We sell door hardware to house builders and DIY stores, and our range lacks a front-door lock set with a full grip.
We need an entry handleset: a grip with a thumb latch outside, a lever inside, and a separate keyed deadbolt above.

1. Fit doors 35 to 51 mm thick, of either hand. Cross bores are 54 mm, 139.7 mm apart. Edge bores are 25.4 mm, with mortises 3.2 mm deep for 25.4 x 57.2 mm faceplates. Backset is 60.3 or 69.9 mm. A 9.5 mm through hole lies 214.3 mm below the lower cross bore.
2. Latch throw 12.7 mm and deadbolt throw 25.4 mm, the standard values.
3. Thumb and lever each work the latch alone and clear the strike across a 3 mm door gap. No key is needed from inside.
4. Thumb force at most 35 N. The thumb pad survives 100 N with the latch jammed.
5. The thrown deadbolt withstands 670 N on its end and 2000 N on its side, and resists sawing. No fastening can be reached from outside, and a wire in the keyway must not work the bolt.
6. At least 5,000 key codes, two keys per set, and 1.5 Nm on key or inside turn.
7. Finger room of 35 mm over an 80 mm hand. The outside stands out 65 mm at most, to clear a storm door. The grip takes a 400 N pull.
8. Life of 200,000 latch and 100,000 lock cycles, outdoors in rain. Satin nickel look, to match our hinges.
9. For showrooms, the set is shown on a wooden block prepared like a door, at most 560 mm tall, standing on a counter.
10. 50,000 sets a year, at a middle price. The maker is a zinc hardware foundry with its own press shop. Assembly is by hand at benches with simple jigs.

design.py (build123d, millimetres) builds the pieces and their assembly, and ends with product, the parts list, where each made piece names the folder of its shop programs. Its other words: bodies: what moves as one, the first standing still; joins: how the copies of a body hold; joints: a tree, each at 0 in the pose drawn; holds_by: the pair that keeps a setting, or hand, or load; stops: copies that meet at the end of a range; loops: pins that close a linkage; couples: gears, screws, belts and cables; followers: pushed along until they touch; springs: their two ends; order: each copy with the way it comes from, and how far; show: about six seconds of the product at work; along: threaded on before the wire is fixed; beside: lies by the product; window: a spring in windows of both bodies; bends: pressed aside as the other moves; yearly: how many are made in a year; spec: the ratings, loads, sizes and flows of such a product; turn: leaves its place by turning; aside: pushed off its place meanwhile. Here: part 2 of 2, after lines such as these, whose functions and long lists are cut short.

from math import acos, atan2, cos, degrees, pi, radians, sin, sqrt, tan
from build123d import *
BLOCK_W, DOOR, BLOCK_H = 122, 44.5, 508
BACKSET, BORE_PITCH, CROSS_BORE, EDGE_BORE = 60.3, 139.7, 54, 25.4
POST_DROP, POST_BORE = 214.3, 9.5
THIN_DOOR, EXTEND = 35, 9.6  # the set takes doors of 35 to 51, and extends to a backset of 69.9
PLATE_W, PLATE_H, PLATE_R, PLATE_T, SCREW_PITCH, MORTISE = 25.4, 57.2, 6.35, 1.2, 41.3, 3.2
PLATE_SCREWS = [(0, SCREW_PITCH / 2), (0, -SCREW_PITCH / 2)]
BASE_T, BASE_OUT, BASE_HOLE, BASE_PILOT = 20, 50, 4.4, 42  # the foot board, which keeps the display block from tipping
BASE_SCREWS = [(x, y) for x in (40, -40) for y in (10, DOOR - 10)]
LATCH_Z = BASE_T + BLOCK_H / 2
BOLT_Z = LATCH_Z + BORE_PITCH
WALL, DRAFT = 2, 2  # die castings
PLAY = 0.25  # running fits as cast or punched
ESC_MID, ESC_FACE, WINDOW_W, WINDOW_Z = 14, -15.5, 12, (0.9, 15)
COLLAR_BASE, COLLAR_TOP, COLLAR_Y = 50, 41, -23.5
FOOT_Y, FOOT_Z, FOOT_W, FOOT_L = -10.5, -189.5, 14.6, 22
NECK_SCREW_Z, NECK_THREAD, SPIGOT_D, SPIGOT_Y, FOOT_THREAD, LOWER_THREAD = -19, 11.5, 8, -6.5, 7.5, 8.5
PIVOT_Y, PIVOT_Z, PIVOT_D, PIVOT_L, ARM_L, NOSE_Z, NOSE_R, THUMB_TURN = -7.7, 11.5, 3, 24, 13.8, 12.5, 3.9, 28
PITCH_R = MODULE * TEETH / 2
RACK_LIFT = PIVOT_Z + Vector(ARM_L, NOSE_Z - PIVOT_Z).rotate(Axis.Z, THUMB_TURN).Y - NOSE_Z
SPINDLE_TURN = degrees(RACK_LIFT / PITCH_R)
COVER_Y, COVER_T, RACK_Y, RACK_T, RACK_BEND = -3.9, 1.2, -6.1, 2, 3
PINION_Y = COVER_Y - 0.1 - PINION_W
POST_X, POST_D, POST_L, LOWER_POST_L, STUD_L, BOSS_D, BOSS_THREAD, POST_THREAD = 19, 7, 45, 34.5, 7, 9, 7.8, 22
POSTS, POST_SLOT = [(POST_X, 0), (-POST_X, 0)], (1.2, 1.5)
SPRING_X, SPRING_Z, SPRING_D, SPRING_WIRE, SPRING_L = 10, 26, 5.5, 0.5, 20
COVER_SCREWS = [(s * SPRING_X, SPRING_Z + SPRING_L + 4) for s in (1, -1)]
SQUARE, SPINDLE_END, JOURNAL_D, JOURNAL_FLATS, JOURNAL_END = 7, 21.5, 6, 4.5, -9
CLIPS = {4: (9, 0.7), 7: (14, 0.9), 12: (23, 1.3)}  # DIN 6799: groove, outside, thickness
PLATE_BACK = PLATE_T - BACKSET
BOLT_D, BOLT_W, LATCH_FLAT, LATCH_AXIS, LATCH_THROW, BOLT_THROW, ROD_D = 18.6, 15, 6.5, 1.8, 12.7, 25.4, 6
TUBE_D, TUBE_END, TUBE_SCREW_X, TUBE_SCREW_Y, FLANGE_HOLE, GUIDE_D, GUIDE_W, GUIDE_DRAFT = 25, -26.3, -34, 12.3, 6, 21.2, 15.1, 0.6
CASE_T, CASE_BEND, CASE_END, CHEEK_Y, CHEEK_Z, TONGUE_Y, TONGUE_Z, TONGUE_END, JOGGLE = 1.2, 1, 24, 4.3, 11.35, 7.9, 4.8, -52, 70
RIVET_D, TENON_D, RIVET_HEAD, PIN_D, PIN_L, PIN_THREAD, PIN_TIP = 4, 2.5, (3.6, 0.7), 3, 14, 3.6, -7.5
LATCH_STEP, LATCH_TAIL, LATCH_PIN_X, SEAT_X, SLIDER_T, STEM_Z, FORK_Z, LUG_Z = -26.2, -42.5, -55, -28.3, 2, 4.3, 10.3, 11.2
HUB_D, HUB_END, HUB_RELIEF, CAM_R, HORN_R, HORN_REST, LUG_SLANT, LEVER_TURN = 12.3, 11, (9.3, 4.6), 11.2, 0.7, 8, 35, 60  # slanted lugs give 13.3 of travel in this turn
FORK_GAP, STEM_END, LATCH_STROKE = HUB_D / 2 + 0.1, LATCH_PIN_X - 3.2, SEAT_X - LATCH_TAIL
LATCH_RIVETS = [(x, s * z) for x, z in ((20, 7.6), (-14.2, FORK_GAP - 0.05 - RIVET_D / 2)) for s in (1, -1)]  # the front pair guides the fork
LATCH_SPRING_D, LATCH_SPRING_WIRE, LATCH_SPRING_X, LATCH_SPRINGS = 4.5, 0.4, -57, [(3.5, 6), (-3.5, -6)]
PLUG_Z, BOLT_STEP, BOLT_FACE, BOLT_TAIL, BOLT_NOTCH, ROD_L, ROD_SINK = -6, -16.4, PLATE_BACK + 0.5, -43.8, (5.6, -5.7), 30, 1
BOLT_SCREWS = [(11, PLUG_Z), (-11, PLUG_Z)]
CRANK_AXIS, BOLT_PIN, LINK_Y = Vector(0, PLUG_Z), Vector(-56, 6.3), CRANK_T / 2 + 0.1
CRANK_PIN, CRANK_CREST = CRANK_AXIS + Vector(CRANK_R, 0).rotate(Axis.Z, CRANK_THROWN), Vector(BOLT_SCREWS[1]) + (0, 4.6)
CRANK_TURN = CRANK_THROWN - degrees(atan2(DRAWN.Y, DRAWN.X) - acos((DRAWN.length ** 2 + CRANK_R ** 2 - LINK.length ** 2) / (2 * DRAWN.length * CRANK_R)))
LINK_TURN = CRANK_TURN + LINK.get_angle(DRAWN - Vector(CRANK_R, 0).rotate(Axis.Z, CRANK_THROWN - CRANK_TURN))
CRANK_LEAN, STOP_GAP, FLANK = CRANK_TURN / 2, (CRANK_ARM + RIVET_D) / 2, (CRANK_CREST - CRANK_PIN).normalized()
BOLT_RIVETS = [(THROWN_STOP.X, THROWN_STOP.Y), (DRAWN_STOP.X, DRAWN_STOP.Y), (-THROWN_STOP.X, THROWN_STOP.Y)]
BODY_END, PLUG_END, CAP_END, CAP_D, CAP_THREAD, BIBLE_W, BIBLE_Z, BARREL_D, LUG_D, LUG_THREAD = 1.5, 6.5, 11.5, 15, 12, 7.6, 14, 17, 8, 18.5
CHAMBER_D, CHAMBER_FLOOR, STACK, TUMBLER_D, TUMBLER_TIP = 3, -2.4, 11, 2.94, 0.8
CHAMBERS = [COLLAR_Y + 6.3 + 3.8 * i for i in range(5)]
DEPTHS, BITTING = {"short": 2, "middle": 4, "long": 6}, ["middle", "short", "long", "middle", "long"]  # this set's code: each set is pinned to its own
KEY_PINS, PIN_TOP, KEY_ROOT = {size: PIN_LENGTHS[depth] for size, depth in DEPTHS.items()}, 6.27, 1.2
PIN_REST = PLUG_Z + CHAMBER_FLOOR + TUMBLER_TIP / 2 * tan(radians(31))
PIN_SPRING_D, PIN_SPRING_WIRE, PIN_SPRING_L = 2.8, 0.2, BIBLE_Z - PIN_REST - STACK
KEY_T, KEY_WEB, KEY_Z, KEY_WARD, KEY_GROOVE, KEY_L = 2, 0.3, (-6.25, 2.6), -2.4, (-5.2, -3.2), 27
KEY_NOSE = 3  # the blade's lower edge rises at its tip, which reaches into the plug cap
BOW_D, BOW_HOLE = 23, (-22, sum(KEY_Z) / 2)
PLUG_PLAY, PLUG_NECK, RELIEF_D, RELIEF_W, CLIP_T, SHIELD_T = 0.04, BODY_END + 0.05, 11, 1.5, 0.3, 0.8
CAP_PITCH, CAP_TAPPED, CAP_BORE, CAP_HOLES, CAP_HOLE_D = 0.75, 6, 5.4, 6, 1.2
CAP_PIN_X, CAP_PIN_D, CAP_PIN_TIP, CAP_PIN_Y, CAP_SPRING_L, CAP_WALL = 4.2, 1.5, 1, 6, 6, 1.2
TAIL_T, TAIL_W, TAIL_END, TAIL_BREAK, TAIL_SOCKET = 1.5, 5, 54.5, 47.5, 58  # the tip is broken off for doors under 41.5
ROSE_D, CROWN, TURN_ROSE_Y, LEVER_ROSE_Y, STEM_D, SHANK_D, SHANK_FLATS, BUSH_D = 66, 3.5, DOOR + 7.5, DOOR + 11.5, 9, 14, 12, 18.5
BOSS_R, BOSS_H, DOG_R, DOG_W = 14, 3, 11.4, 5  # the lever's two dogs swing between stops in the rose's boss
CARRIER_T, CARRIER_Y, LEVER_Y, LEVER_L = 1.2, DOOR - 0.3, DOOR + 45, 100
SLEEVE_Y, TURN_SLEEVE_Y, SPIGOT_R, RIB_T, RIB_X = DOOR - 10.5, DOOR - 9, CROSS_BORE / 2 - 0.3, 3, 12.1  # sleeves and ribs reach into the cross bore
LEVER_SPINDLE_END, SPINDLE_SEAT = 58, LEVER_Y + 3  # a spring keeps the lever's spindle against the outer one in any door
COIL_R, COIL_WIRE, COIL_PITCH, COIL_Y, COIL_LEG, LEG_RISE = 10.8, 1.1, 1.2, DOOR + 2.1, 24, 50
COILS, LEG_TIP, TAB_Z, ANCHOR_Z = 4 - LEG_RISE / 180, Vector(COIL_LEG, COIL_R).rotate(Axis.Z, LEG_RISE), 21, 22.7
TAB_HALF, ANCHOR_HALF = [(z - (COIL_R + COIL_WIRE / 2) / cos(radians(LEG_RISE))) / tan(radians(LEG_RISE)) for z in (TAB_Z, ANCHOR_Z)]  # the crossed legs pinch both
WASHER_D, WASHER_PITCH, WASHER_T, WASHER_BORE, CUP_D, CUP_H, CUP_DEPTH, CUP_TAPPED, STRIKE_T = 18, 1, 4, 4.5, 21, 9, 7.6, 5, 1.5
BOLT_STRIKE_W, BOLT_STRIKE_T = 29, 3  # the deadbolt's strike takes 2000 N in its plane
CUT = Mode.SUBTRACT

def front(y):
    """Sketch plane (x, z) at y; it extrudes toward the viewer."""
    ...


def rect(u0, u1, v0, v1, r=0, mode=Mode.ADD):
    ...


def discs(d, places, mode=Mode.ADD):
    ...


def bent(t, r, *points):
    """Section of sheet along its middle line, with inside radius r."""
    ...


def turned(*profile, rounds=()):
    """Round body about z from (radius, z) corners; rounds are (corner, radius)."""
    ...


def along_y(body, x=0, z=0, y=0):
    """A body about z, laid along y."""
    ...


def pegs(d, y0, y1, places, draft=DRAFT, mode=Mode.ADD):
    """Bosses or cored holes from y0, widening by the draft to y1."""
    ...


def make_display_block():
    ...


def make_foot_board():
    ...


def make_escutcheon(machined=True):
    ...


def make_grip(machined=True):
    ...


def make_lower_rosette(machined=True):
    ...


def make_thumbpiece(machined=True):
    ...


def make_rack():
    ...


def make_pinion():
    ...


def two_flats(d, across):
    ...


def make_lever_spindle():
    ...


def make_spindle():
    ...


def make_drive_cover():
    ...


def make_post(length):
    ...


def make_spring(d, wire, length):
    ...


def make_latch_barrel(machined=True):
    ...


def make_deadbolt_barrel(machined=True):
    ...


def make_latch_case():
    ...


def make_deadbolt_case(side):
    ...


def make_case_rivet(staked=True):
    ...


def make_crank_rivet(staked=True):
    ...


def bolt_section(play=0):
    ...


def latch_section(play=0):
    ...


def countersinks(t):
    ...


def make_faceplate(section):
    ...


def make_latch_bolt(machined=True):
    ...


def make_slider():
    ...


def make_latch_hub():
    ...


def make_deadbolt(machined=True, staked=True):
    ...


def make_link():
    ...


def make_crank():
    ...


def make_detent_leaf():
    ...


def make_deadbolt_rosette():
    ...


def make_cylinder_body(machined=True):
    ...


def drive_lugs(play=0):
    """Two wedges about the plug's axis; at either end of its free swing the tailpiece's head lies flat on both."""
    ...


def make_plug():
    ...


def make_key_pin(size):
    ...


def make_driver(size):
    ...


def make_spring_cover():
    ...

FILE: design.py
def make_plug_cap():
    r, mouth, floor = CAP_D / 2, PLUG_NECK, CAP_END - CAP_WALL
    major, minor = CAP_THREAD / 2, (CAP_THREAD - CAP_PITCH) / 2
    with BuildPart() as cap:
        add(turned((major, mouth), (r, mouth), (r, CAP_END - 0.4), (r - 0.4, CAP_END), (CAP_BORE / 2, CAP_END), (CAP_BORE / 2, floor), (minor, floor),
                   (minor, mouth + CAP_TAPPED), (major, mouth + CAP_TAPPED)))
        with Locations((0, 0, CAP_END)), PolarLocations(CAP_PIN_X, CAP_HOLES):
            Cylinder(CAP_HOLE_D / 2, 2 * CAP_WALL, mode=CUT)
    return cap.part

def cap_pin_profile():
    r, tip, shoulder = CAP_PIN_D / 2, CAP_PIN_TIP / 2, CAP_END - CAP_WALL - CAP_PIN_Y
    return [(0, 0), (r, 0), (r, shoulder), (tip, shoulder), (tip, shoulder + CAP_WALL), (0, shoulder + CAP_WALL)]


def make_cap_pin():  # only keeps the cap from unscrewing
    return turned(*cap_pin_profile())


def make_keyway_shield():  # keeps a wire in the keyway from the tailpiece; the drive lugs turn it with the plug
    with BuildPart() as shield:
        with BuildSketch(front(PLUG_END + SHIELD_T)) as disc:
            Circle(RELIEF_D / 2)
            add(drive_lugs(0.15), mode=CUT)
            fillet(disc.vertices().filter_by(lambda v: abs(v.X) > CAP_PIN_X), SHIELD_T / 2)
        extrude(amount=SHIELD_T)
    return shield.part


def make_tailpiece():
    with BuildPart() as tail:
        with BuildSketch(Plane.YZ):
            rect(PLUG_END + SHIELD_T + 0.15, CAP_END - CAP_WALL - 0.15, -5.2, 5.2, 0.5)
            rect(PLUG_END + SHIELD_T + 1, TAIL_END, -TAIL_W / 2, TAIL_W / 2, 1)
            discs(1.6, [(TAIL_BREAK, TAIL_W / 2), (TAIL_BREAK, -TAIL_W / 2)], CUT)
        extrude(amount=TAIL_T / 2, both=True)
    return tail.part


def key_cuts():
    """The middle of each cut's flat root (along the blade, height), which lifts its pin's joint to the shear line."""
    return [(y - COLLAR_Y, PIN_TOP - KEY_PINS[size]) for y, size in zip(CHAMBERS, BITTING)]


def make_key(machined=True):
    low, high = KEY_Z
    with BuildPart() as key:
        with BuildSketch():
            Polygon((-8, low - 1.5), (0, low - 1.5), (0, low), (KEY_L - KEY_NOSE, low), (KEY_L, low + KEY_NOSE), (KEY_L, -high), (KEY_L - 2 * high, high),
                    (0, high), (0, high + 1.5), (-8, high + 1.5))
            discs(BOW_D, [(BOW_HOLE[0] + 6, BOW_HOLE[1])])
            discs(4.5, [BOW_HOLE], CUT)
        extrude(amount=KEY_T / 2, both=True)
        if machined:
            with BuildSketch():
                for x, root in key_cuts():
                    Polygon(*[(x + s * (KEY_ROOT / 2 + rise), root + rise) for s, rise in ((-1, 0), (1, 0), (1, 4.5), (-1, 4.5))])
            extrude(amount=KEY_T, both=True, mode=CUT)
            for s, (y0, y1) in ((-1, (KEY_WARD, KEY_WARD + 6)), (1, KEY_GROOVE)):
                with BuildSketch(Plane.XY.offset(s * KEY_WEB)):
                    with Locations((KEY_L / 2, (y0 + y1) / 2)):
                        SlotCenterToCenter(KEY_L + 2, y1 - y0)
                extrude(amount=s, mode=CUT)
    return key.part


# Inside trim, drawn about the cross bore at the door's outer face
def rose(face, bush_d, z):
    r, floor = ROSE_D / 2, face - CROWN
    with BuildPart() as plate:
        add(along_y(turned((r - WALL, DOOR), (r, DOOR), (r - 1, face), (0, face), (0, floor), (r - WALL - 0.8, floor), rounds=[(2, 3), (5, 1)])))
        pegs(bush_d, DOOR + 1, floor, [(0, z)])
    return plate.part


def screw_holes(d, face, places):
    hole, sink = d / 2 + 0.2, 1.12 * d
    add([along_y(turned((0, SLEEVE_Y), (hole + 0.15, SLEEVE_Y), (hole, face - sink + hole), (sink, face), (0, face)), *at) for at in places], mode=CUT)


def make_turn_rose():
    floor = TURN_ROSE_Y - CROWN
    with BuildPart() as plate:
        add(rose(TURN_ROSE_Y, STEM_D + 4, PLUG_Z))
        for y, r in ((TURN_SLEEVE_Y, SPIGOT_R - 0.2), (DOOR, ROSE_D / 2 - WALL + 0.3)):  # ribs centre it in the bore and carry the screws' pull to the door
            with BuildSketch(front(y)):
                for x in (RIB_X, -RIB_X):
                    rect(x - RIB_T / 2, x + RIB_T / 2, -r, r)
                Circle(r, mode=Mode.INTERSECT)
            extrude(amount=y - floor - 0.5, taper=-1)
        pegs(9.6, TURN_SLEEVE_Y, floor, [(RIB_X, PLUG_Z), (-RIB_X, PLUG_Z)], 1)
        pegs(STEM_D + PLAY, DOOR, TURN_ROSE_Y, [(0, PLUG_Z)], 0.5, CUT)
        screw_holes(5, TURN_ROSE_Y, BOLT_SCREWS)
    return plate.part


def make_lever_rose():
    top, floor = LEVER_ROSE_Y + BOSS_H, LEVER_ROSE_Y - CROWN
    with BuildPart() as plate:
        add(rose(LEVER_ROSE_Y, BUSH_D, 0))
        for y, r in ((DOOR - 4, SPIGOT_R - 0.2), (DOOR, ROSE_D / 2 - WALL + 0.3)):  # ribs centre it in the bore and carry the screws' pull to the door
            with BuildSketch(front(y)):
                for s in (1, -1):
                    rect(s * POST_X, s * r, -RIB_T / 2, RIB_T / 2)
            extrude(amount=y - floor - 0.5, taper=-1)
        pegs(POST_D + 3.2, SLEEVE_Y, floor, POSTS, 1)  # sleeves, through which the posts take the lever's torque
        pegs(POST_D + 0.3, floor, SLEEVE_Y, POSTS, 0.5, CUT)
        with BuildSketch(front(COIL_Y - 1)):  # anchors both legs of the spring
            rect(0.1 - ANCHOR_HALF, ANCHOR_HALF - 0.1, ANCHOR_Z, ANCHOR_Z + RIB_T)
        extrude(amount=COIL_Y - 1 - floor, taper=-0.6)
        pegs(2 * BOSS_R, top, LEVER_ROSE_Y, [(0, 0)])
        with BuildSketch(front(top)):
            for turn in (LEVER_TURN, -LEVER_TURN):
                Rectangle(2 * BOSS_R, DOG_W + 0.15, rotation=turn)
            with PolarLocations(0, 2):
                Polygon((0, 0), *[Vector(ROSE_D / 2, 0).rotate(Axis.Z, turn) for turn in (-LEVER_TURN, LEVER_TURN)])
            Circle(DOG_R + 0.3, mode=Mode.INTERSECT)
            Circle(SHANK_D / 2 + 0.4)
        extrude(amount=BOSS_H, taper=1, mode=CUT)
        pegs(SHANK_D + PLAY, DOOR, LEVER_ROSE_Y, [(0, 0)], 0.5, CUT)
        screw_holes(4, LEVER_ROSE_Y, POSTS)
    return plate.part


def grooved_stem(d, groove, y):
    """Half section of a stem from its end up to its clip's groove, whose far wall lies at y."""
    start = y - CLIPS[groove][1] - 0.05
    return [(0, start - 2.5), (d / 2, start - 2.5), (d / 2, start), (groove / 2, start), (groove / 2, y), (d / 2, y)]


def make_turnpiece():
    seat = TURN_ROSE_Y + 0.15
    stem = grooved_stem(STEM_D, 7, DOOR + 0.9)
    with BuildPart() as turn:
        add(along_y(turned(*stem, (STEM_D / 2, seat), (5.4, seat), (3.3, seat + 9), (0, seat + 11))))
        with BuildSketch(Plane.YZ):
            rect(seat + 1, seat + 18, -17, 17, 7)
        extrude(amount=2.5, both=True, taper=8)
        fillet(turn.faces().filter_by(Plane.YZ).edges().filter_by(lambda e: e.center().Y > seat + 12), 0.8)
        with BuildSketch(front(TAIL_SOCKET)):
            RectangleRounded(TAIL_T + 0.1, TAIL_W + 0.1, 0.1, rotation=CRANK_LEAN)
        extrude(amount=TAIL_SOCKET - stem[0][1], taper=-0.6, mode=CUT)
    return turn.part

def make_lever():
    seat, socket = LEVER_ROSE_Y + BOSS_H + 0.1, LEVER_SPINDLE_END + DOOR - THIN_DOOR + 0.5
    stem = grooved_stem(SHANK_D, 12, CARRIER_Y - 0.05)
    arm = [(0, 0, 3.7, 7.5), (15, 0.5, 3.7, 7.8), (40, 1, 3.2, 8.7), (70, 0, 2.8, 10), (92, -3, 2.5, 8.5), (LEVER_L, -5, 1.4, 4)]
    with BuildPart() as lever:
        add(along_y(turned(*stem, (SHANK_D / 2, seat), (BOSS_R, seat + 0.2), (BOSS_R, seat + 1.8), (7.2, seat + 4.5), (8.3, LEVER_Y + 7), (0, LEVER_Y + 7), rounds=[(9, 4), (10, 5)])))
        with BuildSketch(front(seat + 1)):  # dogs
            add(two_flats(2 * DOG_R, DOG_W), rotation=90)
        extrude(amount=BOSS_H + 0.8)
        for x, rise, thick, high in arm:
            with BuildSketch(Plane.YZ.offset(x).shift_origin((x, LEVER_Y + rise, 0))):
                Ellipse(thick, high)
        loft()
        with BuildSketch(front(CARRIER_Y + CARRIER_T)):  # flats that drive the carrier
            for s in (1, -1):
                rect(-SHANK_D, SHANK_D, s * SHANK_FLATS / 2, s * SHANK_D)
        extrude(amount=6, mode=CUT)
        with BuildSketch(front(socket)):
            RectangleRounded(SQUARE + 0.05, SQUARE + 0.05, 1)
        extrude(amount=socket - stem[0][1], taper=-0.5, mode=CUT)
        pegs(SPRING_D + 0.5, SPINDLE_SEAT, socket, [(0, 0)], 1, CUT)
    return lever.part

def make_carrier():
    t, y, z = CARRIER_T, CARRIER_Y + CARRIER_T / 2, TAB_Z + CARRIER_T / 2
    with BuildPart() as carrier:
        with BuildSketch(front(CARRIER_Y + t)):
            Circle(10.5)
            add(two_flats(SHANK_D + PLAY, SHANK_FLATS + 0.2), rotation=90, mode=CUT)
        extrude(amount=t)
        with BuildSketch(Plane.YZ):  # tab that winds the spring by either leg
            bent(t, t / 2, (y, 8), (y, z), (LEVER_ROSE_Y - CROWN - 0.3, z))
        extrude(amount=TAB_HALF, both=True)
    return carrier.part


def make_lever_spring():
    with BuildPart() as spring:
        with BuildLine():
            coil = Helix(COIL_PITCH, COILS * COIL_PITCH, COIL_R, lefthand=True)
            leg = Line(coil @ 0 + (0, COIL_LEG), coil @ 0)
            Line(coil @ 1, coil @ 1 + Vector(0, -COIL_LEG).rotate(Axis.Z, 2 * LEG_RISE))
        with BuildSketch(Plane(leg @ 0, z_dir=leg % 0)):
            Circle(COIL_WIRE / 2)
        sweep(is_frenet=True)
    return spring.part


def make_washer():  # threaded outside for the cap
    bore, r = WASHER_BORE / 2, WASHER_D / 2
    return turned((bore, 0), (r, 0), (r, WASHER_T - 0.6), (r - 0.6, WASHER_T), (bore, WASHER_T))


def make_screw_cap():
    r, major, minor = CUP_D / 2, WASHER_D / 2, (WASHER_D - WASHER_PITCH) / 2
    return turned((major, 0), (r, 0), (r, CUP_H - 0.8), (r - 0.8, CUP_H), (0, CUP_H), (0, CUP_DEPTH), (minor, CUP_DEPTH), (minor, CUP_TAPPED), (major, CUP_TAPPED))


def make_strike(lipped):
    wide, t = (PLATE_W, STRIKE_T) if lipped else (BOLT_STRIKE_W, BOLT_STRIKE_T)
    with BuildPart() as strike:
        with BuildSketch():
            RectangleRounded(wide, PLATE_H, PLATE_R)
            half = BOLT_W / 2 + 1  # the latched door can move 0.4, less than the deadbolt's room
            rect(-half, LATCH_FLAT + 0.4 if lipped else half, -BOLT_D / 2 - 2.5, BOLT_D / 2 + 2.5, 3, CUT)
        extrude(amount=t)
        countersinks(t)
        if lipped:
            with BuildSketch(Plane.XZ):
                bent(STRIKE_T, 8, (PLATE_W / 2 - 1, STRIKE_T / 2), (20, STRIKE_T / 2), Vector(20, STRIKE_T / 2) + Vector(15, 0).rotate(Axis.Z, -35))
            extrude(amount=16, both=True)
    return strike.part


# Bought parts
def make_screw(d, length, head, high, sunk=False, drive="cross", rim=0):
    """Pan head (ISO 7045) or countersunk screw (ISO 7046, with a round rim above its cone; ISO 10642, wood screw); the shank points to -z."""
    r, top = d / 2, 0 if sunk else high
    tip = [(0, -length), (0.15, -length), (r, 1.2 * d - length)] if drive == "wood" else [(0, -length), (0.4 * d, -length), (r, 0.1 * d - length)]
    crown = [(r, -high), *[(head / 2, -rim)] * bool(rim), (head / 2, 0)] if sunk else [(r, 0), (head / 2, 0), (head / 2, 0.45 * high), (0.3 * head, high)]
    with BuildPart() as screw:
        add(turned(*tip, *crown, (0, top)))
        with BuildSketch(Plane.XY.offset(top)):
            if drive == "hex":
                RegularPolygon(0.3 * d, 6, major_radius=False)
            else:
                Rectangle(1.1 * d, 0.25 * d)
                Rectangle(0.25 * d, 1.1 * d)
        extrude(amount=-0.3 * d, mode=CUT)
    return screw.part


def make_dowel(d, length):
    r, c = d / 2, d / 10
    return turned((0, 0), (r - c, 0), (r, c), (r, length - c), (r - c, length), (0, length))


def make_shank_screw():
    """Slotted headless screw with shank, ISO 2342; its threaded tip lies at z = 0."""
    with BuildPart() as screw:
        add(make_dowel(PIN_D, PIN_L))
        with Locations((0, 0, PIN_L)):
            Box(PIN_D, 0.5, 2, mode=CUT)
    return screw.part


def make_clip(groove):
    outside, t = CLIPS[groove]
    with BuildPart() as clip:
        with BuildSketch():
            Circle(outside / 2)
            Circle(groove / 2, mode=CUT)
            rect(0, outside, -0.425 * groove, 0.425 * groove, mode=CUT)
        extrude(amount=t)
    return clip.part


if __name__ == "__main__":
    handle, cylinder = Pos(0, 0, LATCH_Z), Pos(0, 0, BOLT_Z)
    latch, bolt = handle * Pos(0, DOOR / 2, 0), cylinder * Pos(0, DOOR / 2, 0)
    plug, lean, inward = cylinder * Pos(0, 0, PLUG_Z), Rot(0, -CRANK_LEAN, 0), Rot(-90, 0, 0)
    edge = lambda x: Location(Plane((x, 0, 0), (0, -1, 0), (-1, 0, 0)))
    latch_case, rivet, link, post, key, cross_pin = make_latch_case(), make_case_rivet(), make_link(), make_post(POST_L), make_key(), make_shank_screw()
    wood_screw, counter_screw, stud_screw = [make_screw(4, length, 8, 2, True, "wood") for length in (20, 40, 60)]
    cover_screw, barrel_screw, trim_screw = make_screw(3, 8, 5.6, 2.4), make_screw(3, 4, 5.5, 1.65, True, rim=0.4), make_screw(4, 25, 8.96, 2.48, True, "hex")
    cylinder_screw, thin_door_screw = make_screw(5, 65, 11.2, 3.1, True, "hex"), make_screw(5, 55, 11.2, 3.1, True, "hex")
    rack_spring, pin_spring = make_spring(SPRING_D, SPRING_WIRE, SPRING_L), make_spring(PIN_SPRING_D, PIN_SPRING_WIRE, PIN_SPRING_L)
    hub, latch_spring = make_latch_hub(), make_spring(LATCH_SPRING_D, LATCH_SPRING_WIRE, SEAT_X - LATCH_SPRING_X)
    spare = lambda x, y: Pos(x, DOOR + BASE_OUT + y, 0) * Rot(180, 0, 0)
    pins = lambda size: [cylinder * Pos(0, y, PIN_REST) * make_key_pin(size) for y, cut in zip(CHAMBERS, BITTING) if cut == size]
    drivers = lambda size: [cylinder * Pos(0, y, PIN_REST + KEY_PINS[size]) * make_driver(size) for y, cut in zip(CHAMBERS, BITTING) if cut == size]
    assembly = Compound(children=[
        make_display_block(),  # Display block-1
        make_foot_board(),  # Foot board-1
        *[Pos(x, y, 0) * Rot(180, 0, 0) * stud_screw for x, y in BASE_SCREWS],  # Board screw
        handle * make_escutcheon(),  # Escutcheon-1
        handle * make_grip(),  # Grip-1
        handle * make_lower_rosette(),  # Lower rosette-1
        handle * along_y(make_screw(5, 12, 9.5, 3.7), 0, NECK_SCREW_Z, ESC_FACE + WALL),  # Neck screw-1
        handle * along_y(make_screw(4, 8, 8, 3.1), 0, FOOT_Z, SPIGOT_Y + 0.3 + WALL),  # Foot screw-1
        handle * make_thumbpiece(),  # Thumbpiece-1
        handle * Pos(-PIVOT_L / 2, PIVOT_Y, PIVOT_Z) * Rot(0, 90, 0) * make_dowel(PIVOT_D, PIVOT_L),  # Pivot pin-1
        handle * make_rack(),  # Rack-1
        *[handle * Pos(s * SPRING_X, RACK_Y + RACK_T / 2, SPRING_Z) * rack_spring for s in (1, -1)],  # Rack spring
        handle * make_pinion(),  # Pinion-1
        handle * make_spindle(),  # Spindle-1
        handle * along_y(make_clip(4), y=PINION_Y - 0.08 - CLIPS[4][1]),  # Spindle clip-1
        handle * make_drive_cover(),  # Drive cover-1
        *[handle * along_y(cover_screw, x, z, COVER_Y + COVER_T) for x, z in COVER_SCREWS],  # Cover screw
        *[handle * along_y(post, x, z, COVER_Y + COVER_T) for x, z in POSTS],  # Post
        handle * along_y(make_post(LOWER_POST_L), 0, -POST_DROP),  # Lower post-1
        *[latch * Rot(a, 0, 0) * latch_case for a in (0, 180)],  # Latch case
        bolt * make_deadbolt_case(1),  # Inner deadbolt case-1
        bolt * make_deadbolt_case(-1),  # Outer deadbolt case-1
        *[at * along_y(rivet, x, z) for at, places in ((latch, LATCH_RIVETS), (bolt, BOLT_RIVETS)) for x, z in places],  # Case rivet
        latch * make_latch_barrel(),  # Latch barrel-1
        bolt * make_deadbolt_barrel(),  # Deadbolt barrel-1
        *[at * Rot(a, 0, 0) * along_y(barrel_screw, TUBE_SCREW_X, 0, TUBE_SCREW_Y) for at in (latch, bolt) for a in (0, 180)],  # Barrel screw
        latch * edge(PLATE_BACK) * make_faceplate(latch_section),  # Latch faceplate-1
        bolt * edge(PLATE_BACK) * make_faceplate(bolt_section),  # Deadbolt faceplate-1
        *[at * edge(-BACKSET) * Pos(*place) * wood_screw for at in (latch, bolt) for place in PLATE_SCREWS],  # Faceplate screw
        latch * make_latch_bolt(),  # Latch bolt-1
        latch * make_slider(),  # Slider-1
        latch * along_y(cross_pin, LATCH_PIN_X, 0, PIN_TIP),  # Slider pin-1
        *[latch * Pos(LATCH_SPRING_X, y, z) * Rot(0, 90, 0) * latch_spring for y, z in LATCH_SPRINGS],  # Latch spring
        *[latch * Rot(a, 0, 0) * hub for a in (180, 0)],  # Latch hub
        bolt * make_deadbolt(),  # Deadbolt-1
        bolt * Pos(ROD_SINK - BACKSET - BOLT_THROW, 0, 0) * Rot(0, 90, 0) * make_dowel(ROD_D, ROD_L),  # Anti-saw rod-1
        *[bolt * Pos(0, s * (LINK_Y + CASE_T / 2), 0) * link for s in (1, -1)],  # Link
        bolt * along_y(cross_pin, BOLT_PIN.X, BOLT_PIN.Y, -PIN_L / 2),  # Link pin-1
        bolt * make_crank(),  # Crank-1
        bolt * along_y(make_crank_rivet(), CRANK_PIN.X, CRANK_PIN.Y),  # Crank rivet-1
        bolt * make_detent_leaf(),  # Detent leaf-1
        cylinder * make_deadbolt_rosette(),  # Deadbolt rosette-1
        cylinder * make_cylinder_body(),  # Cylinder body-1
        plug * make_plug(),  # Plug-1
        *pins("short"),  # Short key pin
        *pins("middle"),  # Middle key pin
        *pins("long"),  # Long key pin
        *drivers("short"),  # Long driver
        *drivers("middle"),  # Middle driver
        *drivers("long"),  # Short driver
        *[cylinder * Pos(0, y, PIN_REST + STACK) * pin_spring for y in CHAMBERS],  # Pin spring
        cylinder * make_spring_cover(),  # Spring cover-1
        plug * inward * make_plug_cap(),  # Plug cap-1
        plug * along_y(make_cap_pin(), CAP_PIN_X, 0, CAP_PIN_Y),  # Cap pin-1
        plug * along_y(make_spring(CAP_PIN_D, PIN_SPRING_WIRE, CAP_SPRING_L), CAP_PIN_X, 0, CAP_PIN_Y - CAP_SPRING_L),  # Cap spring-1
        plug * make_keyway_shield(),  # Keyway shield-1
        plug * lean * make_tailpiece(),  # Tailpiece-1
        cylinder * make_turn_rose(),  # Turn rose-1
        plug * make_turnpiece(),  # Turnpiece-1
        plug * Rot(0, -90, 0) * along_y(make_clip(7), y=DOOR - 0.02),  # Turnpiece clip-1
        *[cylinder * along_y(cylinder_screw, x, z, TURN_ROSE_Y) for x, z in BOLT_SCREWS],  # Cylinder screw
        handle * make_lever_rose(),  # Lever rose-1
        handle * make_lever(),  # Lever-1
        handle * make_lever_spindle(),  # Lever spindle-1
        handle * along_y(make_spring(SPRING_D, SPRING_WIRE, SPINDLE_SEAT - LEVER_SPINDLE_END), y=LEVER_SPINDLE_END),  # Spindle spring-1
        handle * make_carrier(),  # Carrier-1
        handle * Rot(0, -90 - LEG_RISE, 0) * along_y(make_lever_spring(), y=COIL_Y),  # Lever spring-1
        handle * Rot(0, -90, 0) * along_y(make_clip(12), y=CARRIER_Y - 0.07 - CLIPS[12][1]),  # Lever clip-1
        *[handle * along_y(trim_screw, x, z, LEVER_ROSE_Y) for x, z in POSTS],  # Trim screw
        handle * along_y(make_washer(), 0, -POST_DROP, DOOR),  # Washer-1
        handle * along_y(make_screw(4, 25, 8, 3.1), 0, -POST_DROP, DOOR + WASHER_T),  # Lower screw-1
        handle * along_y(make_screw_cap(), 0, -POST_DROP, DOOR),  # Screw cap-1
        *[Pos(x, DOOR + BASE_OUT + 14, KEY_T / 2) * key for x in (5, 62)],  # Key
        Pos(34, DOOR + BASE_OUT + 58, STRIKE_T) * Rot(0, 180, 0) * make_strike(True),  # Latch strike-1
        Pos(64, DOOR + BASE_OUT + 58, 0) * make_strike(False),  # Deadbolt strike-1
        *[spare(x, 100) * wood_screw for x in (50, 60)],  # Strike screw
        *[spare(x, 100) * stud_screw for x in (70, 80)],  # Stud screw
        *[spare(x, 115) * thin_door_screw for x in (65, 80)],  # Thin door screw
        *[spare(x, 100) * counter_screw for x in (10, 20, 30, 40)],  # Counter screw
    ])


def made(material, finish, *names, **more):
    return {name: {"folder": name.lower().replace(" ", "_"), "material": material, "finish": finish, **more} for name in names}


def copies(name, *numbers):
    return [f"{name}-{n}" for n in numbers]


def put(names, way, travel, **more):
    return {"put": [names] if isinstance(names, str) else names, "from": way, "travel": travel, **more}


def group(name, first, *steps):
    return {"group": name, "steps": [{"put": [first]}, *steps]}


INSIDE, OUTSIDE, EDGE, HINGE, ABOVE = [0, 1, 0], [0, -1, 0], [-1, 0, 0], [1, 0, 0], [0, 0, 1]
SATIN, PLATED, MIDDLE = "satin nickel", "zinc steel", DOOR / 2
DARK = "blackened steel"  # phosphated and greased
CROSS_PIN = {"bought": "slotted headless screw with shank ISO 2342 M3x14", "material": "stainless steel 420", "finish": "steel", "grams": 0.7,
             "threads": [{"male": True, "d": PIN_D, "pitch": 0.5, "from": [0, 0, PIN_THREAD], "to": [0, 0, 0]}]}
SPARES = [*copies("Key", 1, 2), "Latch strike-1", "Deadbolt strike-1", *copies("Strike screw", 1, 2), *copies("Stud screw", 1, 2), *copies("Thin door screw", 1, 2),
          *copies("Counter screw", 1, 2, 3, 4)]
product = {
    "name": "Entry handleset with deadbolt",
    "yearly": 50000,
    "pieces": {
        **made("walnut", "walnut", "Display block", "Foot board"),
        **made("zinc", SATIN, "Escutcheon", "Grip", "Lower rosette", "Thumbpiece", "Deadbolt rosette", "Cylinder body", "Latch bolt",
               "Turn rose", "Turnpiece", "Lever rose", "Lever"),
        **made("zinc", SATIN, "Deadbolt", set=True),
        **made("zinc", "zinc", "Latch barrel", "Deadbolt barrel"),
        **made("steel DC01", SATIN, "Latch faceplate", "Deadbolt faceplate", "Latch strike", "Deadbolt strike"),
        **made("steel DC01", PLATED, "Latch case", "Carrier", "Keyway shield"),
        **made("mild steel S235", PLATED, "Inner deadbolt case", "Outer deadbolt case", "Link"),
        **made("structural steel S355", PLATED, "Drive cover"),
        **made("steel C45", PLATED, "Rack", "Tailpiece"),
        **made("sintered steel", DARK, "Pinion", "Latch hub", "Slider", "Crank"),
        **made("free-cutting steel 11SMnPb30", PLATED, "Spindle", "Lever spindle", "Washer"),
        **made("cold-heading steel C10C", PLATED, "Post", "Lower post"),
        **made("cold-heading steel C10C", PLATED, "Case rivet", "Crank rivet", set=True),
        **made("brass C360", SATIN, "Plug", "Screw cap"),
        **made("brass C360", "brass", "Plug cap", "Cap pin", "Short key pin", "Middle key pin", "Long key pin", "Short driver", "Middle driver", "Long driver"),
        **made("brass C260", SATIN, "Key"),
        **made("spring steel", DARK, "Rack spring", "Latch spring", "Spindle spring"),
        **made("spring steel", DARK, "Detent leaf", "Lever spring", flexible=True),
        **made("stainless steel 304", "stainless steel", "Pin spring", "Cap spring"),
        **made("stainless steel 304", "stainless steel", "Spring cover", flexible=True),
        "Neck screw": {"bought": "ISO7045 M5x12"}, "Foot screw": {"bought": "ISO7045 M4x8"}, "Cover screw": {"bought": "ISO7045 M3x8"},
        "Lower screw": {"bought": "ISO7045 M4x25"}, "Trim screw": {"bought": "ISO10642 M4x25", "finish": SATIN},
        "Cylinder screw": {"bought": "ISO10642 M5x65", "finish": SATIN}, "Thin door screw": {"bought": "ISO10642 M5x55", "finish": SATIN},  # for doors under 41.5
        "Faceplate screw": {"bought": "WOOD 4x20", "finish": SATIN}, "Strike screw": {"bought": "WOOD 4x20", "finish": SATIN},
        "Stud screw": {"bought": "WOOD 4x60", "finish": SATIN},  # ties the deadbolt strike to the stud behind the jamb
        "Board screw": {"bought": "WOOD 4x60", "finish": PLATED}, "Counter screw": {"bought": "WOOD 4x40", "finish": SATIN},  # for the display only
        "Barrel screw": {"bought": "countersunk screw ISO 7046 M3x4", "material": "bolt steel 23MnB4", "finish": PLATED, "grams": 0.3,
                         "threads": [{"male": True, "d": 3, "pitch": 0.5, "from": [0, 0, -1.65], "to": [0, 0, -4]}]},
        "Pivot pin": {"bought": "hardened dowel ISO 8734 3 x 24", "material": "stainless steel 420", "finish": "steel", "grams": 1.3},
        "Slider pin": CROSS_PIN, "Link pin": CROSS_PIN,
        "Anti-saw rod": {"bought": "hardened dowel ISO 8734 6 x 30", "material": "stainless steel 420", "finish": "blackened steel", "grams": 6.6},
        "Spindle clip": {"bought": "DIN6799 4"}, "Turnpiece clip": {"bought": "DIN6799 7"}, "Lever clip": {"bought": "DIN6799 12"}},

    "bodies": {
        # With a key in, the plug, its cap and the key pins turn about 120 degrees each way and the plug's two lugs drive the tailpiece.
        "door": ["Display block-1"],
        "thumbpiece": ["Thumbpiece-1"],
        "rack": ["Rack-1"],
        # Flats and squares key the pieces of the spindle, and those of lever and turnpiece, with about 4 degrees of play
        "spindle": ["Spindle-1", "Pinion-1", "Spindle clip-1", "Latch hub-1"],
        "lever": ["Lever-1", "Carrier-1", "Lever clip-1", "Lever spindle-1", "Spindle spring-1", "Latch hub-2"],
        "latch bolt": ["Latch bolt-1", "Slider-1", "Slider pin-1"],
        "turnpiece": ["Turnpiece-1", "Turnpiece clip-1", "Tailpiece-1", "Crank-1"],
        "links": ["Link-1", "Link-2", "Crank rivet-1"],
        "deadbolt": ["Deadbolt-1", "Anti-saw rod-1", "Link pin-1"]},
    "joins": [  # the posts, the cross pins and the neck, foot and cover screws also go in with thread locker
        ["Spring cover-1", "Cylinder body-1", "clamp"], *[["Crank rivet-1", link, "stake"] for link in copies("Link", 1, 2)],
        *[[rivet, case, "stake"] for rivet in copies("Case rivet", 1, 2, 3, 4) for case in copies("Latch case", 1, 2)],
        *[[rivet, case, "stake"] for rivet in copies("Case rivet", 5, 6, 7) for case in ("Inner deadbolt case-1", "Outer deadbolt case-1")]],

    "joints": [
        {"name": "thumb", "type": "hinge", "on": "door", "moves": "thumbpiece", "at": [0, PIVOT_Y, LATCH_Z + PIVOT_Z], "axis": [1, 0, 0], "range": [0, THUMB_TURN]},
        {"name": "rack", "type": "slide", "on": "door", "moves": "rack", "at": [0, RACK_Y, LATCH_Z], "axis": [0, 0, 1], "range": [0, RACK_LIFT]},
        {"name": "spindle", "type": "hinge", "on": "door", "moves": "spindle", "at": [0, MIDDLE, LATCH_Z], "axis": [0, 1, 0], "range": [0, SPINDLE_TURN]},
        {"name": "lever", "type": "hinge", "on": "door", "moves": "lever", "at": [0, MIDDLE, LATCH_Z], "axis": [0, 1, 0], "range": [-LEVER_TURN, LEVER_TURN]},
        {"name": "latch", "type": "slide", "on": "door", "moves": "latch bolt", "at": [-BACKSET, MIDDLE, LATCH_Z], "axis": [1, 0, 0], "range": [0, LATCH_STROKE]},
        {"name": "turn", "type": "hinge", "on": "door", "moves": "turnpiece", "at": [0, MIDDLE, BOLT_Z + PLUG_Z], "axis": [0, 1, 0], "range": [0, CRANK_TURN],
         "holds_by": ["Detent leaf-1", "Crank-1"]},
        {"name": "link", "type": "hinge", "on": "turnpiece", "moves": "links", "at": [CRANK_PIN.X, MIDDLE, BOLT_Z + CRANK_PIN.Y], "axis": [0, 1, 0], "range": [-LINK_TURN, 0]},
        {"name": "deadbolt", "type": "slide", "on": "door", "moves": "deadbolt", "at": [-BACKSET, MIDDLE, BOLT_Z], "axis": [1, 0, 0], "range": [-0.2, BOLT_THROW]}],
    "stops": [
        {"joint": "thumb", "at": THUMB_TURN, "between": ["Thumbpiece-1", "Escutcheon-1"]},
        {"joint": "rack", "at": 0, "between": ["Rack-1", "Escutcheon-1"]},
        *[{"joint": "lever", "at": at, "between": ["Lever-1", "Lever rose-1"]} for at in (-LEVER_TURN, LEVER_TURN)],
        {"joint": "latch", "at": 0, "between": ["Latch bolt-1", "Latch faceplate-1"]},
        {"joint": "latch", "at": LATCH_STROKE, "between": ["Latch bolt-1", "Latch barrel-1"]},
        {"joint": "turn", "at": 0, "between": ["Crank-1", "Case rivet-5"]},
        {"joint": "turn", "at": CRANK_TURN, "between": ["Crank-1", "Case rivet-6"]}],
    "loops": [{"between": ["rack", "thumbpiece"], "type": "slot", "at": [0, PIVOT_Y + ARM_L, LATCH_Z + NOSE_Z], "axis": [1, 0, 0], "along": [0, 1, 0]},
              {"between": ["links", "deadbolt"], "at": [BOLT_PIN.X, MIDDLE, BOLT_Z + BOLT_PIN.Y], "axis": [0, 1, 0]}],
    # Each hub only pushes the slider, so thumbpiece, lever and strike each draw the bolt alone
    "followers": [{"joint": "latch", "between": ["Slider-1", "Latch hub-1", "Latch hub-2"], "toward": -1}],
    "couples": [{"follows": "spindle", "drive": "rack", "ratio": degrees(1 / PITCH_R), "between": ["Pinion-1", "Rack-1"]}],
    "bends": [["Detent leaf-1", "Crank-1"]],
    "springs": [
        *[{"copy": name, "from": ["rack", [x, RACK_Y + RACK_T / 2, LATCH_Z + SPRING_Z]], "to": ["door", [x, RACK_Y + RACK_T / 2, LATCH_Z + SPRING_Z + SPRING_L]]}
          for name, x in zip(copies("Rack spring", 1, 2), (SPRING_X, -SPRING_X))],
        *[{"copy": name, "from": ["latch bolt", [LATCH_SPRING_X, MIDDLE + y, LATCH_Z + z]], "to": ["door", [SEAT_X, MIDDLE + y, LATCH_Z + z]]}
          for name, (y, z) in zip(copies("Latch spring", 1, 2), LATCH_SPRINGS)],
        {"copy": "Lever spring-1", "from": ["lever", [LEG_TIP.X, COIL_Y, LATCH_Z + LEG_TIP.Y]],
         "to": ["door", [-LEG_TIP.X, COIL_Y + COILS * COIL_PITCH, LATCH_Z + LEG_TIP.Y]], "window": True}],
    "order": [
        {"put": ["Display block-1"]},
        put("Foot board-1", [0, 0, -1], 30), put(copies("Board screw", 1, 2, 3, 4), [0, 0, -1], 70),
        group("spring latch", "Latch case-1", put(copies("Case rivet", 1, 2, 3, 4), OUTSIDE, 20), put("Latch hub-2", OUTSIDE, 25), put("Slider-1", OUTSIDE, 20),
              put("Latch hub-1", OUTSIDE, 20), put("Latch case-2", OUTSIDE, 30), put("Latch barrel-1", EDGE, 40),
              put("Barrel screw-1", INSIDE, 10), put("Barrel screw-2", OUTSIDE, 10), put(copies("Latch spring", 1, 2), EDGE, 35), put("Latch bolt-1", EDGE, 25),
              put("Slider pin-1", INSIDE, 25)),
        put("@spring latch", EDGE, 90), put("Latch faceplate-1", EDGE, 20), put(copies("Faceplate screw", 1, 2), EDGE, 25),
        group("bolt and rod", "Anti-saw rod-1", put("Deadbolt-1", HINGE, 35)),
        group("crank and links", "Crank-1", put("Crank rivet-1", INSIDE, 15), put("Link-1", INSIDE, 10), put("Link-2", OUTSIDE, 10)),
        group("deadbolt latch", "Inner deadbolt case-1", put(copies("Case rivet", 5, 6, 7), OUTSIDE, 20), put("@crank and links", OUTSIDE, 20),
              put("Detent leaf-1", OUTSIDE, 20), put("Outer deadbolt case-1", OUTSIDE, 30), put("@bolt and rod", EDGE, 20), put("Link pin-1", INSIDE, 20),
              put("Deadbolt barrel-1", EDGE, 65), put("Barrel screw-3", INSIDE, 10), put("Barrel screw-4", OUTSIDE, 10)),
        put("@deadbolt latch", EDGE, 90), put("Deadbolt faceplate-1", EDGE, 30), put(copies("Faceplate screw", 3, 4), EDGE, 25),
        group("drive", "Spindle-1", put("Drive cover-1", OUTSIDE, 10), put("Pinion-1", OUTSIDE, 10), put("Spindle clip-1", EDGE, 10)),
        group("handle", "Escutcheon-1", {"put": ["Thumbpiece-1"], "path": [[0, -12, 0], [0, 0, -2], [0, -25, 0]]},
              {"put": ["Pivot pin-1"], "path": [[18, 0, 0], [0, 20, 0]], "aside": {"Escutcheon-1": [0, -2.3, 0]}},  # with the thumbpiece pushed in
              put("Grip-1", OUTSIDE, 10), put("Neck screw-1", INSIDE, 20), put("Lower rosette-1", INSIDE, 15), put("Foot screw-1", INSIDE, 15),
              put("Rack-1", INSIDE, 25), put(copies("Rack spring", 1, 2), INSIDE, 15), {"put": ["@drive"], "path": [[0, 5, 0], [0, 0, -3], [0, 25, 0]]},
              put(copies("Cover screw", 1, 2), INSIDE, 15), put([*copies("Post", 1, 2), "Lower post-1"], INSIDE, 15)),
        put("@handle", OUTSIDE, 70), put("Lever spindle-1", INSIDE, 30),
        group("lever trim", "Lever rose-1", put("Lever-1", INSIDE, 20), put("Lever spring-1", OUTSIDE, 20), put("Carrier-1", OUTSIDE, 20), put("Lever clip-1", [0, 0, -1], 20),
              put("Spindle spring-1", OUTSIDE, 60)),
        put("@lever trim", INSIDE, 30), put(copies("Trim screw", 1, 2), INSIDE, 30),
        put("Washer-1", INSIDE, 10), put("Lower screw-1", INSIDE, 30), put("Screw cap-1", INSIDE, 10),
        group("cylinder", "Cylinder body-1", put("Plug-1", OUTSIDE, 35),
              put(["Short key pin-1", *copies("Middle key pin", 1, 2), *copies("Long key pin", 1, 2)], ABOVE, 25),
              put(["Long driver-1", *copies("Middle driver", 1, 2), *copies("Short driver", 1, 2)], ABOVE, 25),
              put(copies("Pin spring", 1, 2, 3, 4, 5), ABOVE, 15), put("Spring cover-1", INSIDE, 25),  # over springs that a blade holds down
              put("Cap spring-1", INSIDE, 15), put("Cap pin-1", INSIDE, 10), put("Keyway shield-1", INSIDE, 10), put("Tailpiece-1", INSIDE, 10), put("Plug cap-1", INSIDE, 60)),
        put("Deadbolt rosette-1", OUTSIDE, 10), put("@cylinder", OUTSIDE, 90),
        group("turn trim", "Turn rose-1", put("Turnpiece-1", INSIDE, 15), put("Turnpiece clip-1", [0, 0, -1], 12)),
        put("@turn trim", INSIDE, 25), put(copies("Cylinder screw", 1, 2), INSIDE, 70),
        put(SPARES, ABOVE, 10)],
    "show": [{"move": {"turn": CRANK_TURN}, "seconds": 1.2}, {"move": {"thumb": THUMB_TURN}, "seconds": 1}, {"move": {"thumb": 0}, "seconds": 0.8},
             {"move": {"lever": LEVER_TURN}, "seconds": 1}, {"move": {"lever": 0}, "seconds": 0.8}, {"move": {"turn": 0}, "seconds": 1.2}],
    "beside": SPARES,
    "spec": {
        "size": [None, None, BASE_T + BLOCK_H],
        "work": [{"drive": "thumb", "by": "finger", "out": "latch", "travel": LATCH_THROW, "newtons": 30},
                 {"drive": "lever", "by": "hand", "out": "latch", "travel": LATCH_THROW, "newtons": 30},
                 {"drive": "turn", "by": "finger", "out": "deadbolt", "travel": BOLT_THROW, "newtons": 20}],
        "loads": [{"on": "Deadbolt-1", "newtons": 670, "way": HINGE, "at": [-BACKSET - BOLT_THROW, MIDDLE, BOLT_Z]},
                  {"on": "Deadbolt-1", "newtons": 2000, "way": OUTSIDE, "at": [-BACKSET - 4.5, MIDDLE + BOLT_W / 2, BOLT_Z]},
                  {"on": "Grip-1", "newtons": 400, "way": OUTSIDE, "at": [0, -50, LATCH_Z - 75]},
                  {"on": "Lever-1", "newtons": 150, "way": [0, 0, -1], "at": [80, LEVER_Y, LATCH_Z]},
                  {"joint": "thumb", "newtons": 100}, {"joint": "turn", "newton_metres": 1.5}]},
}
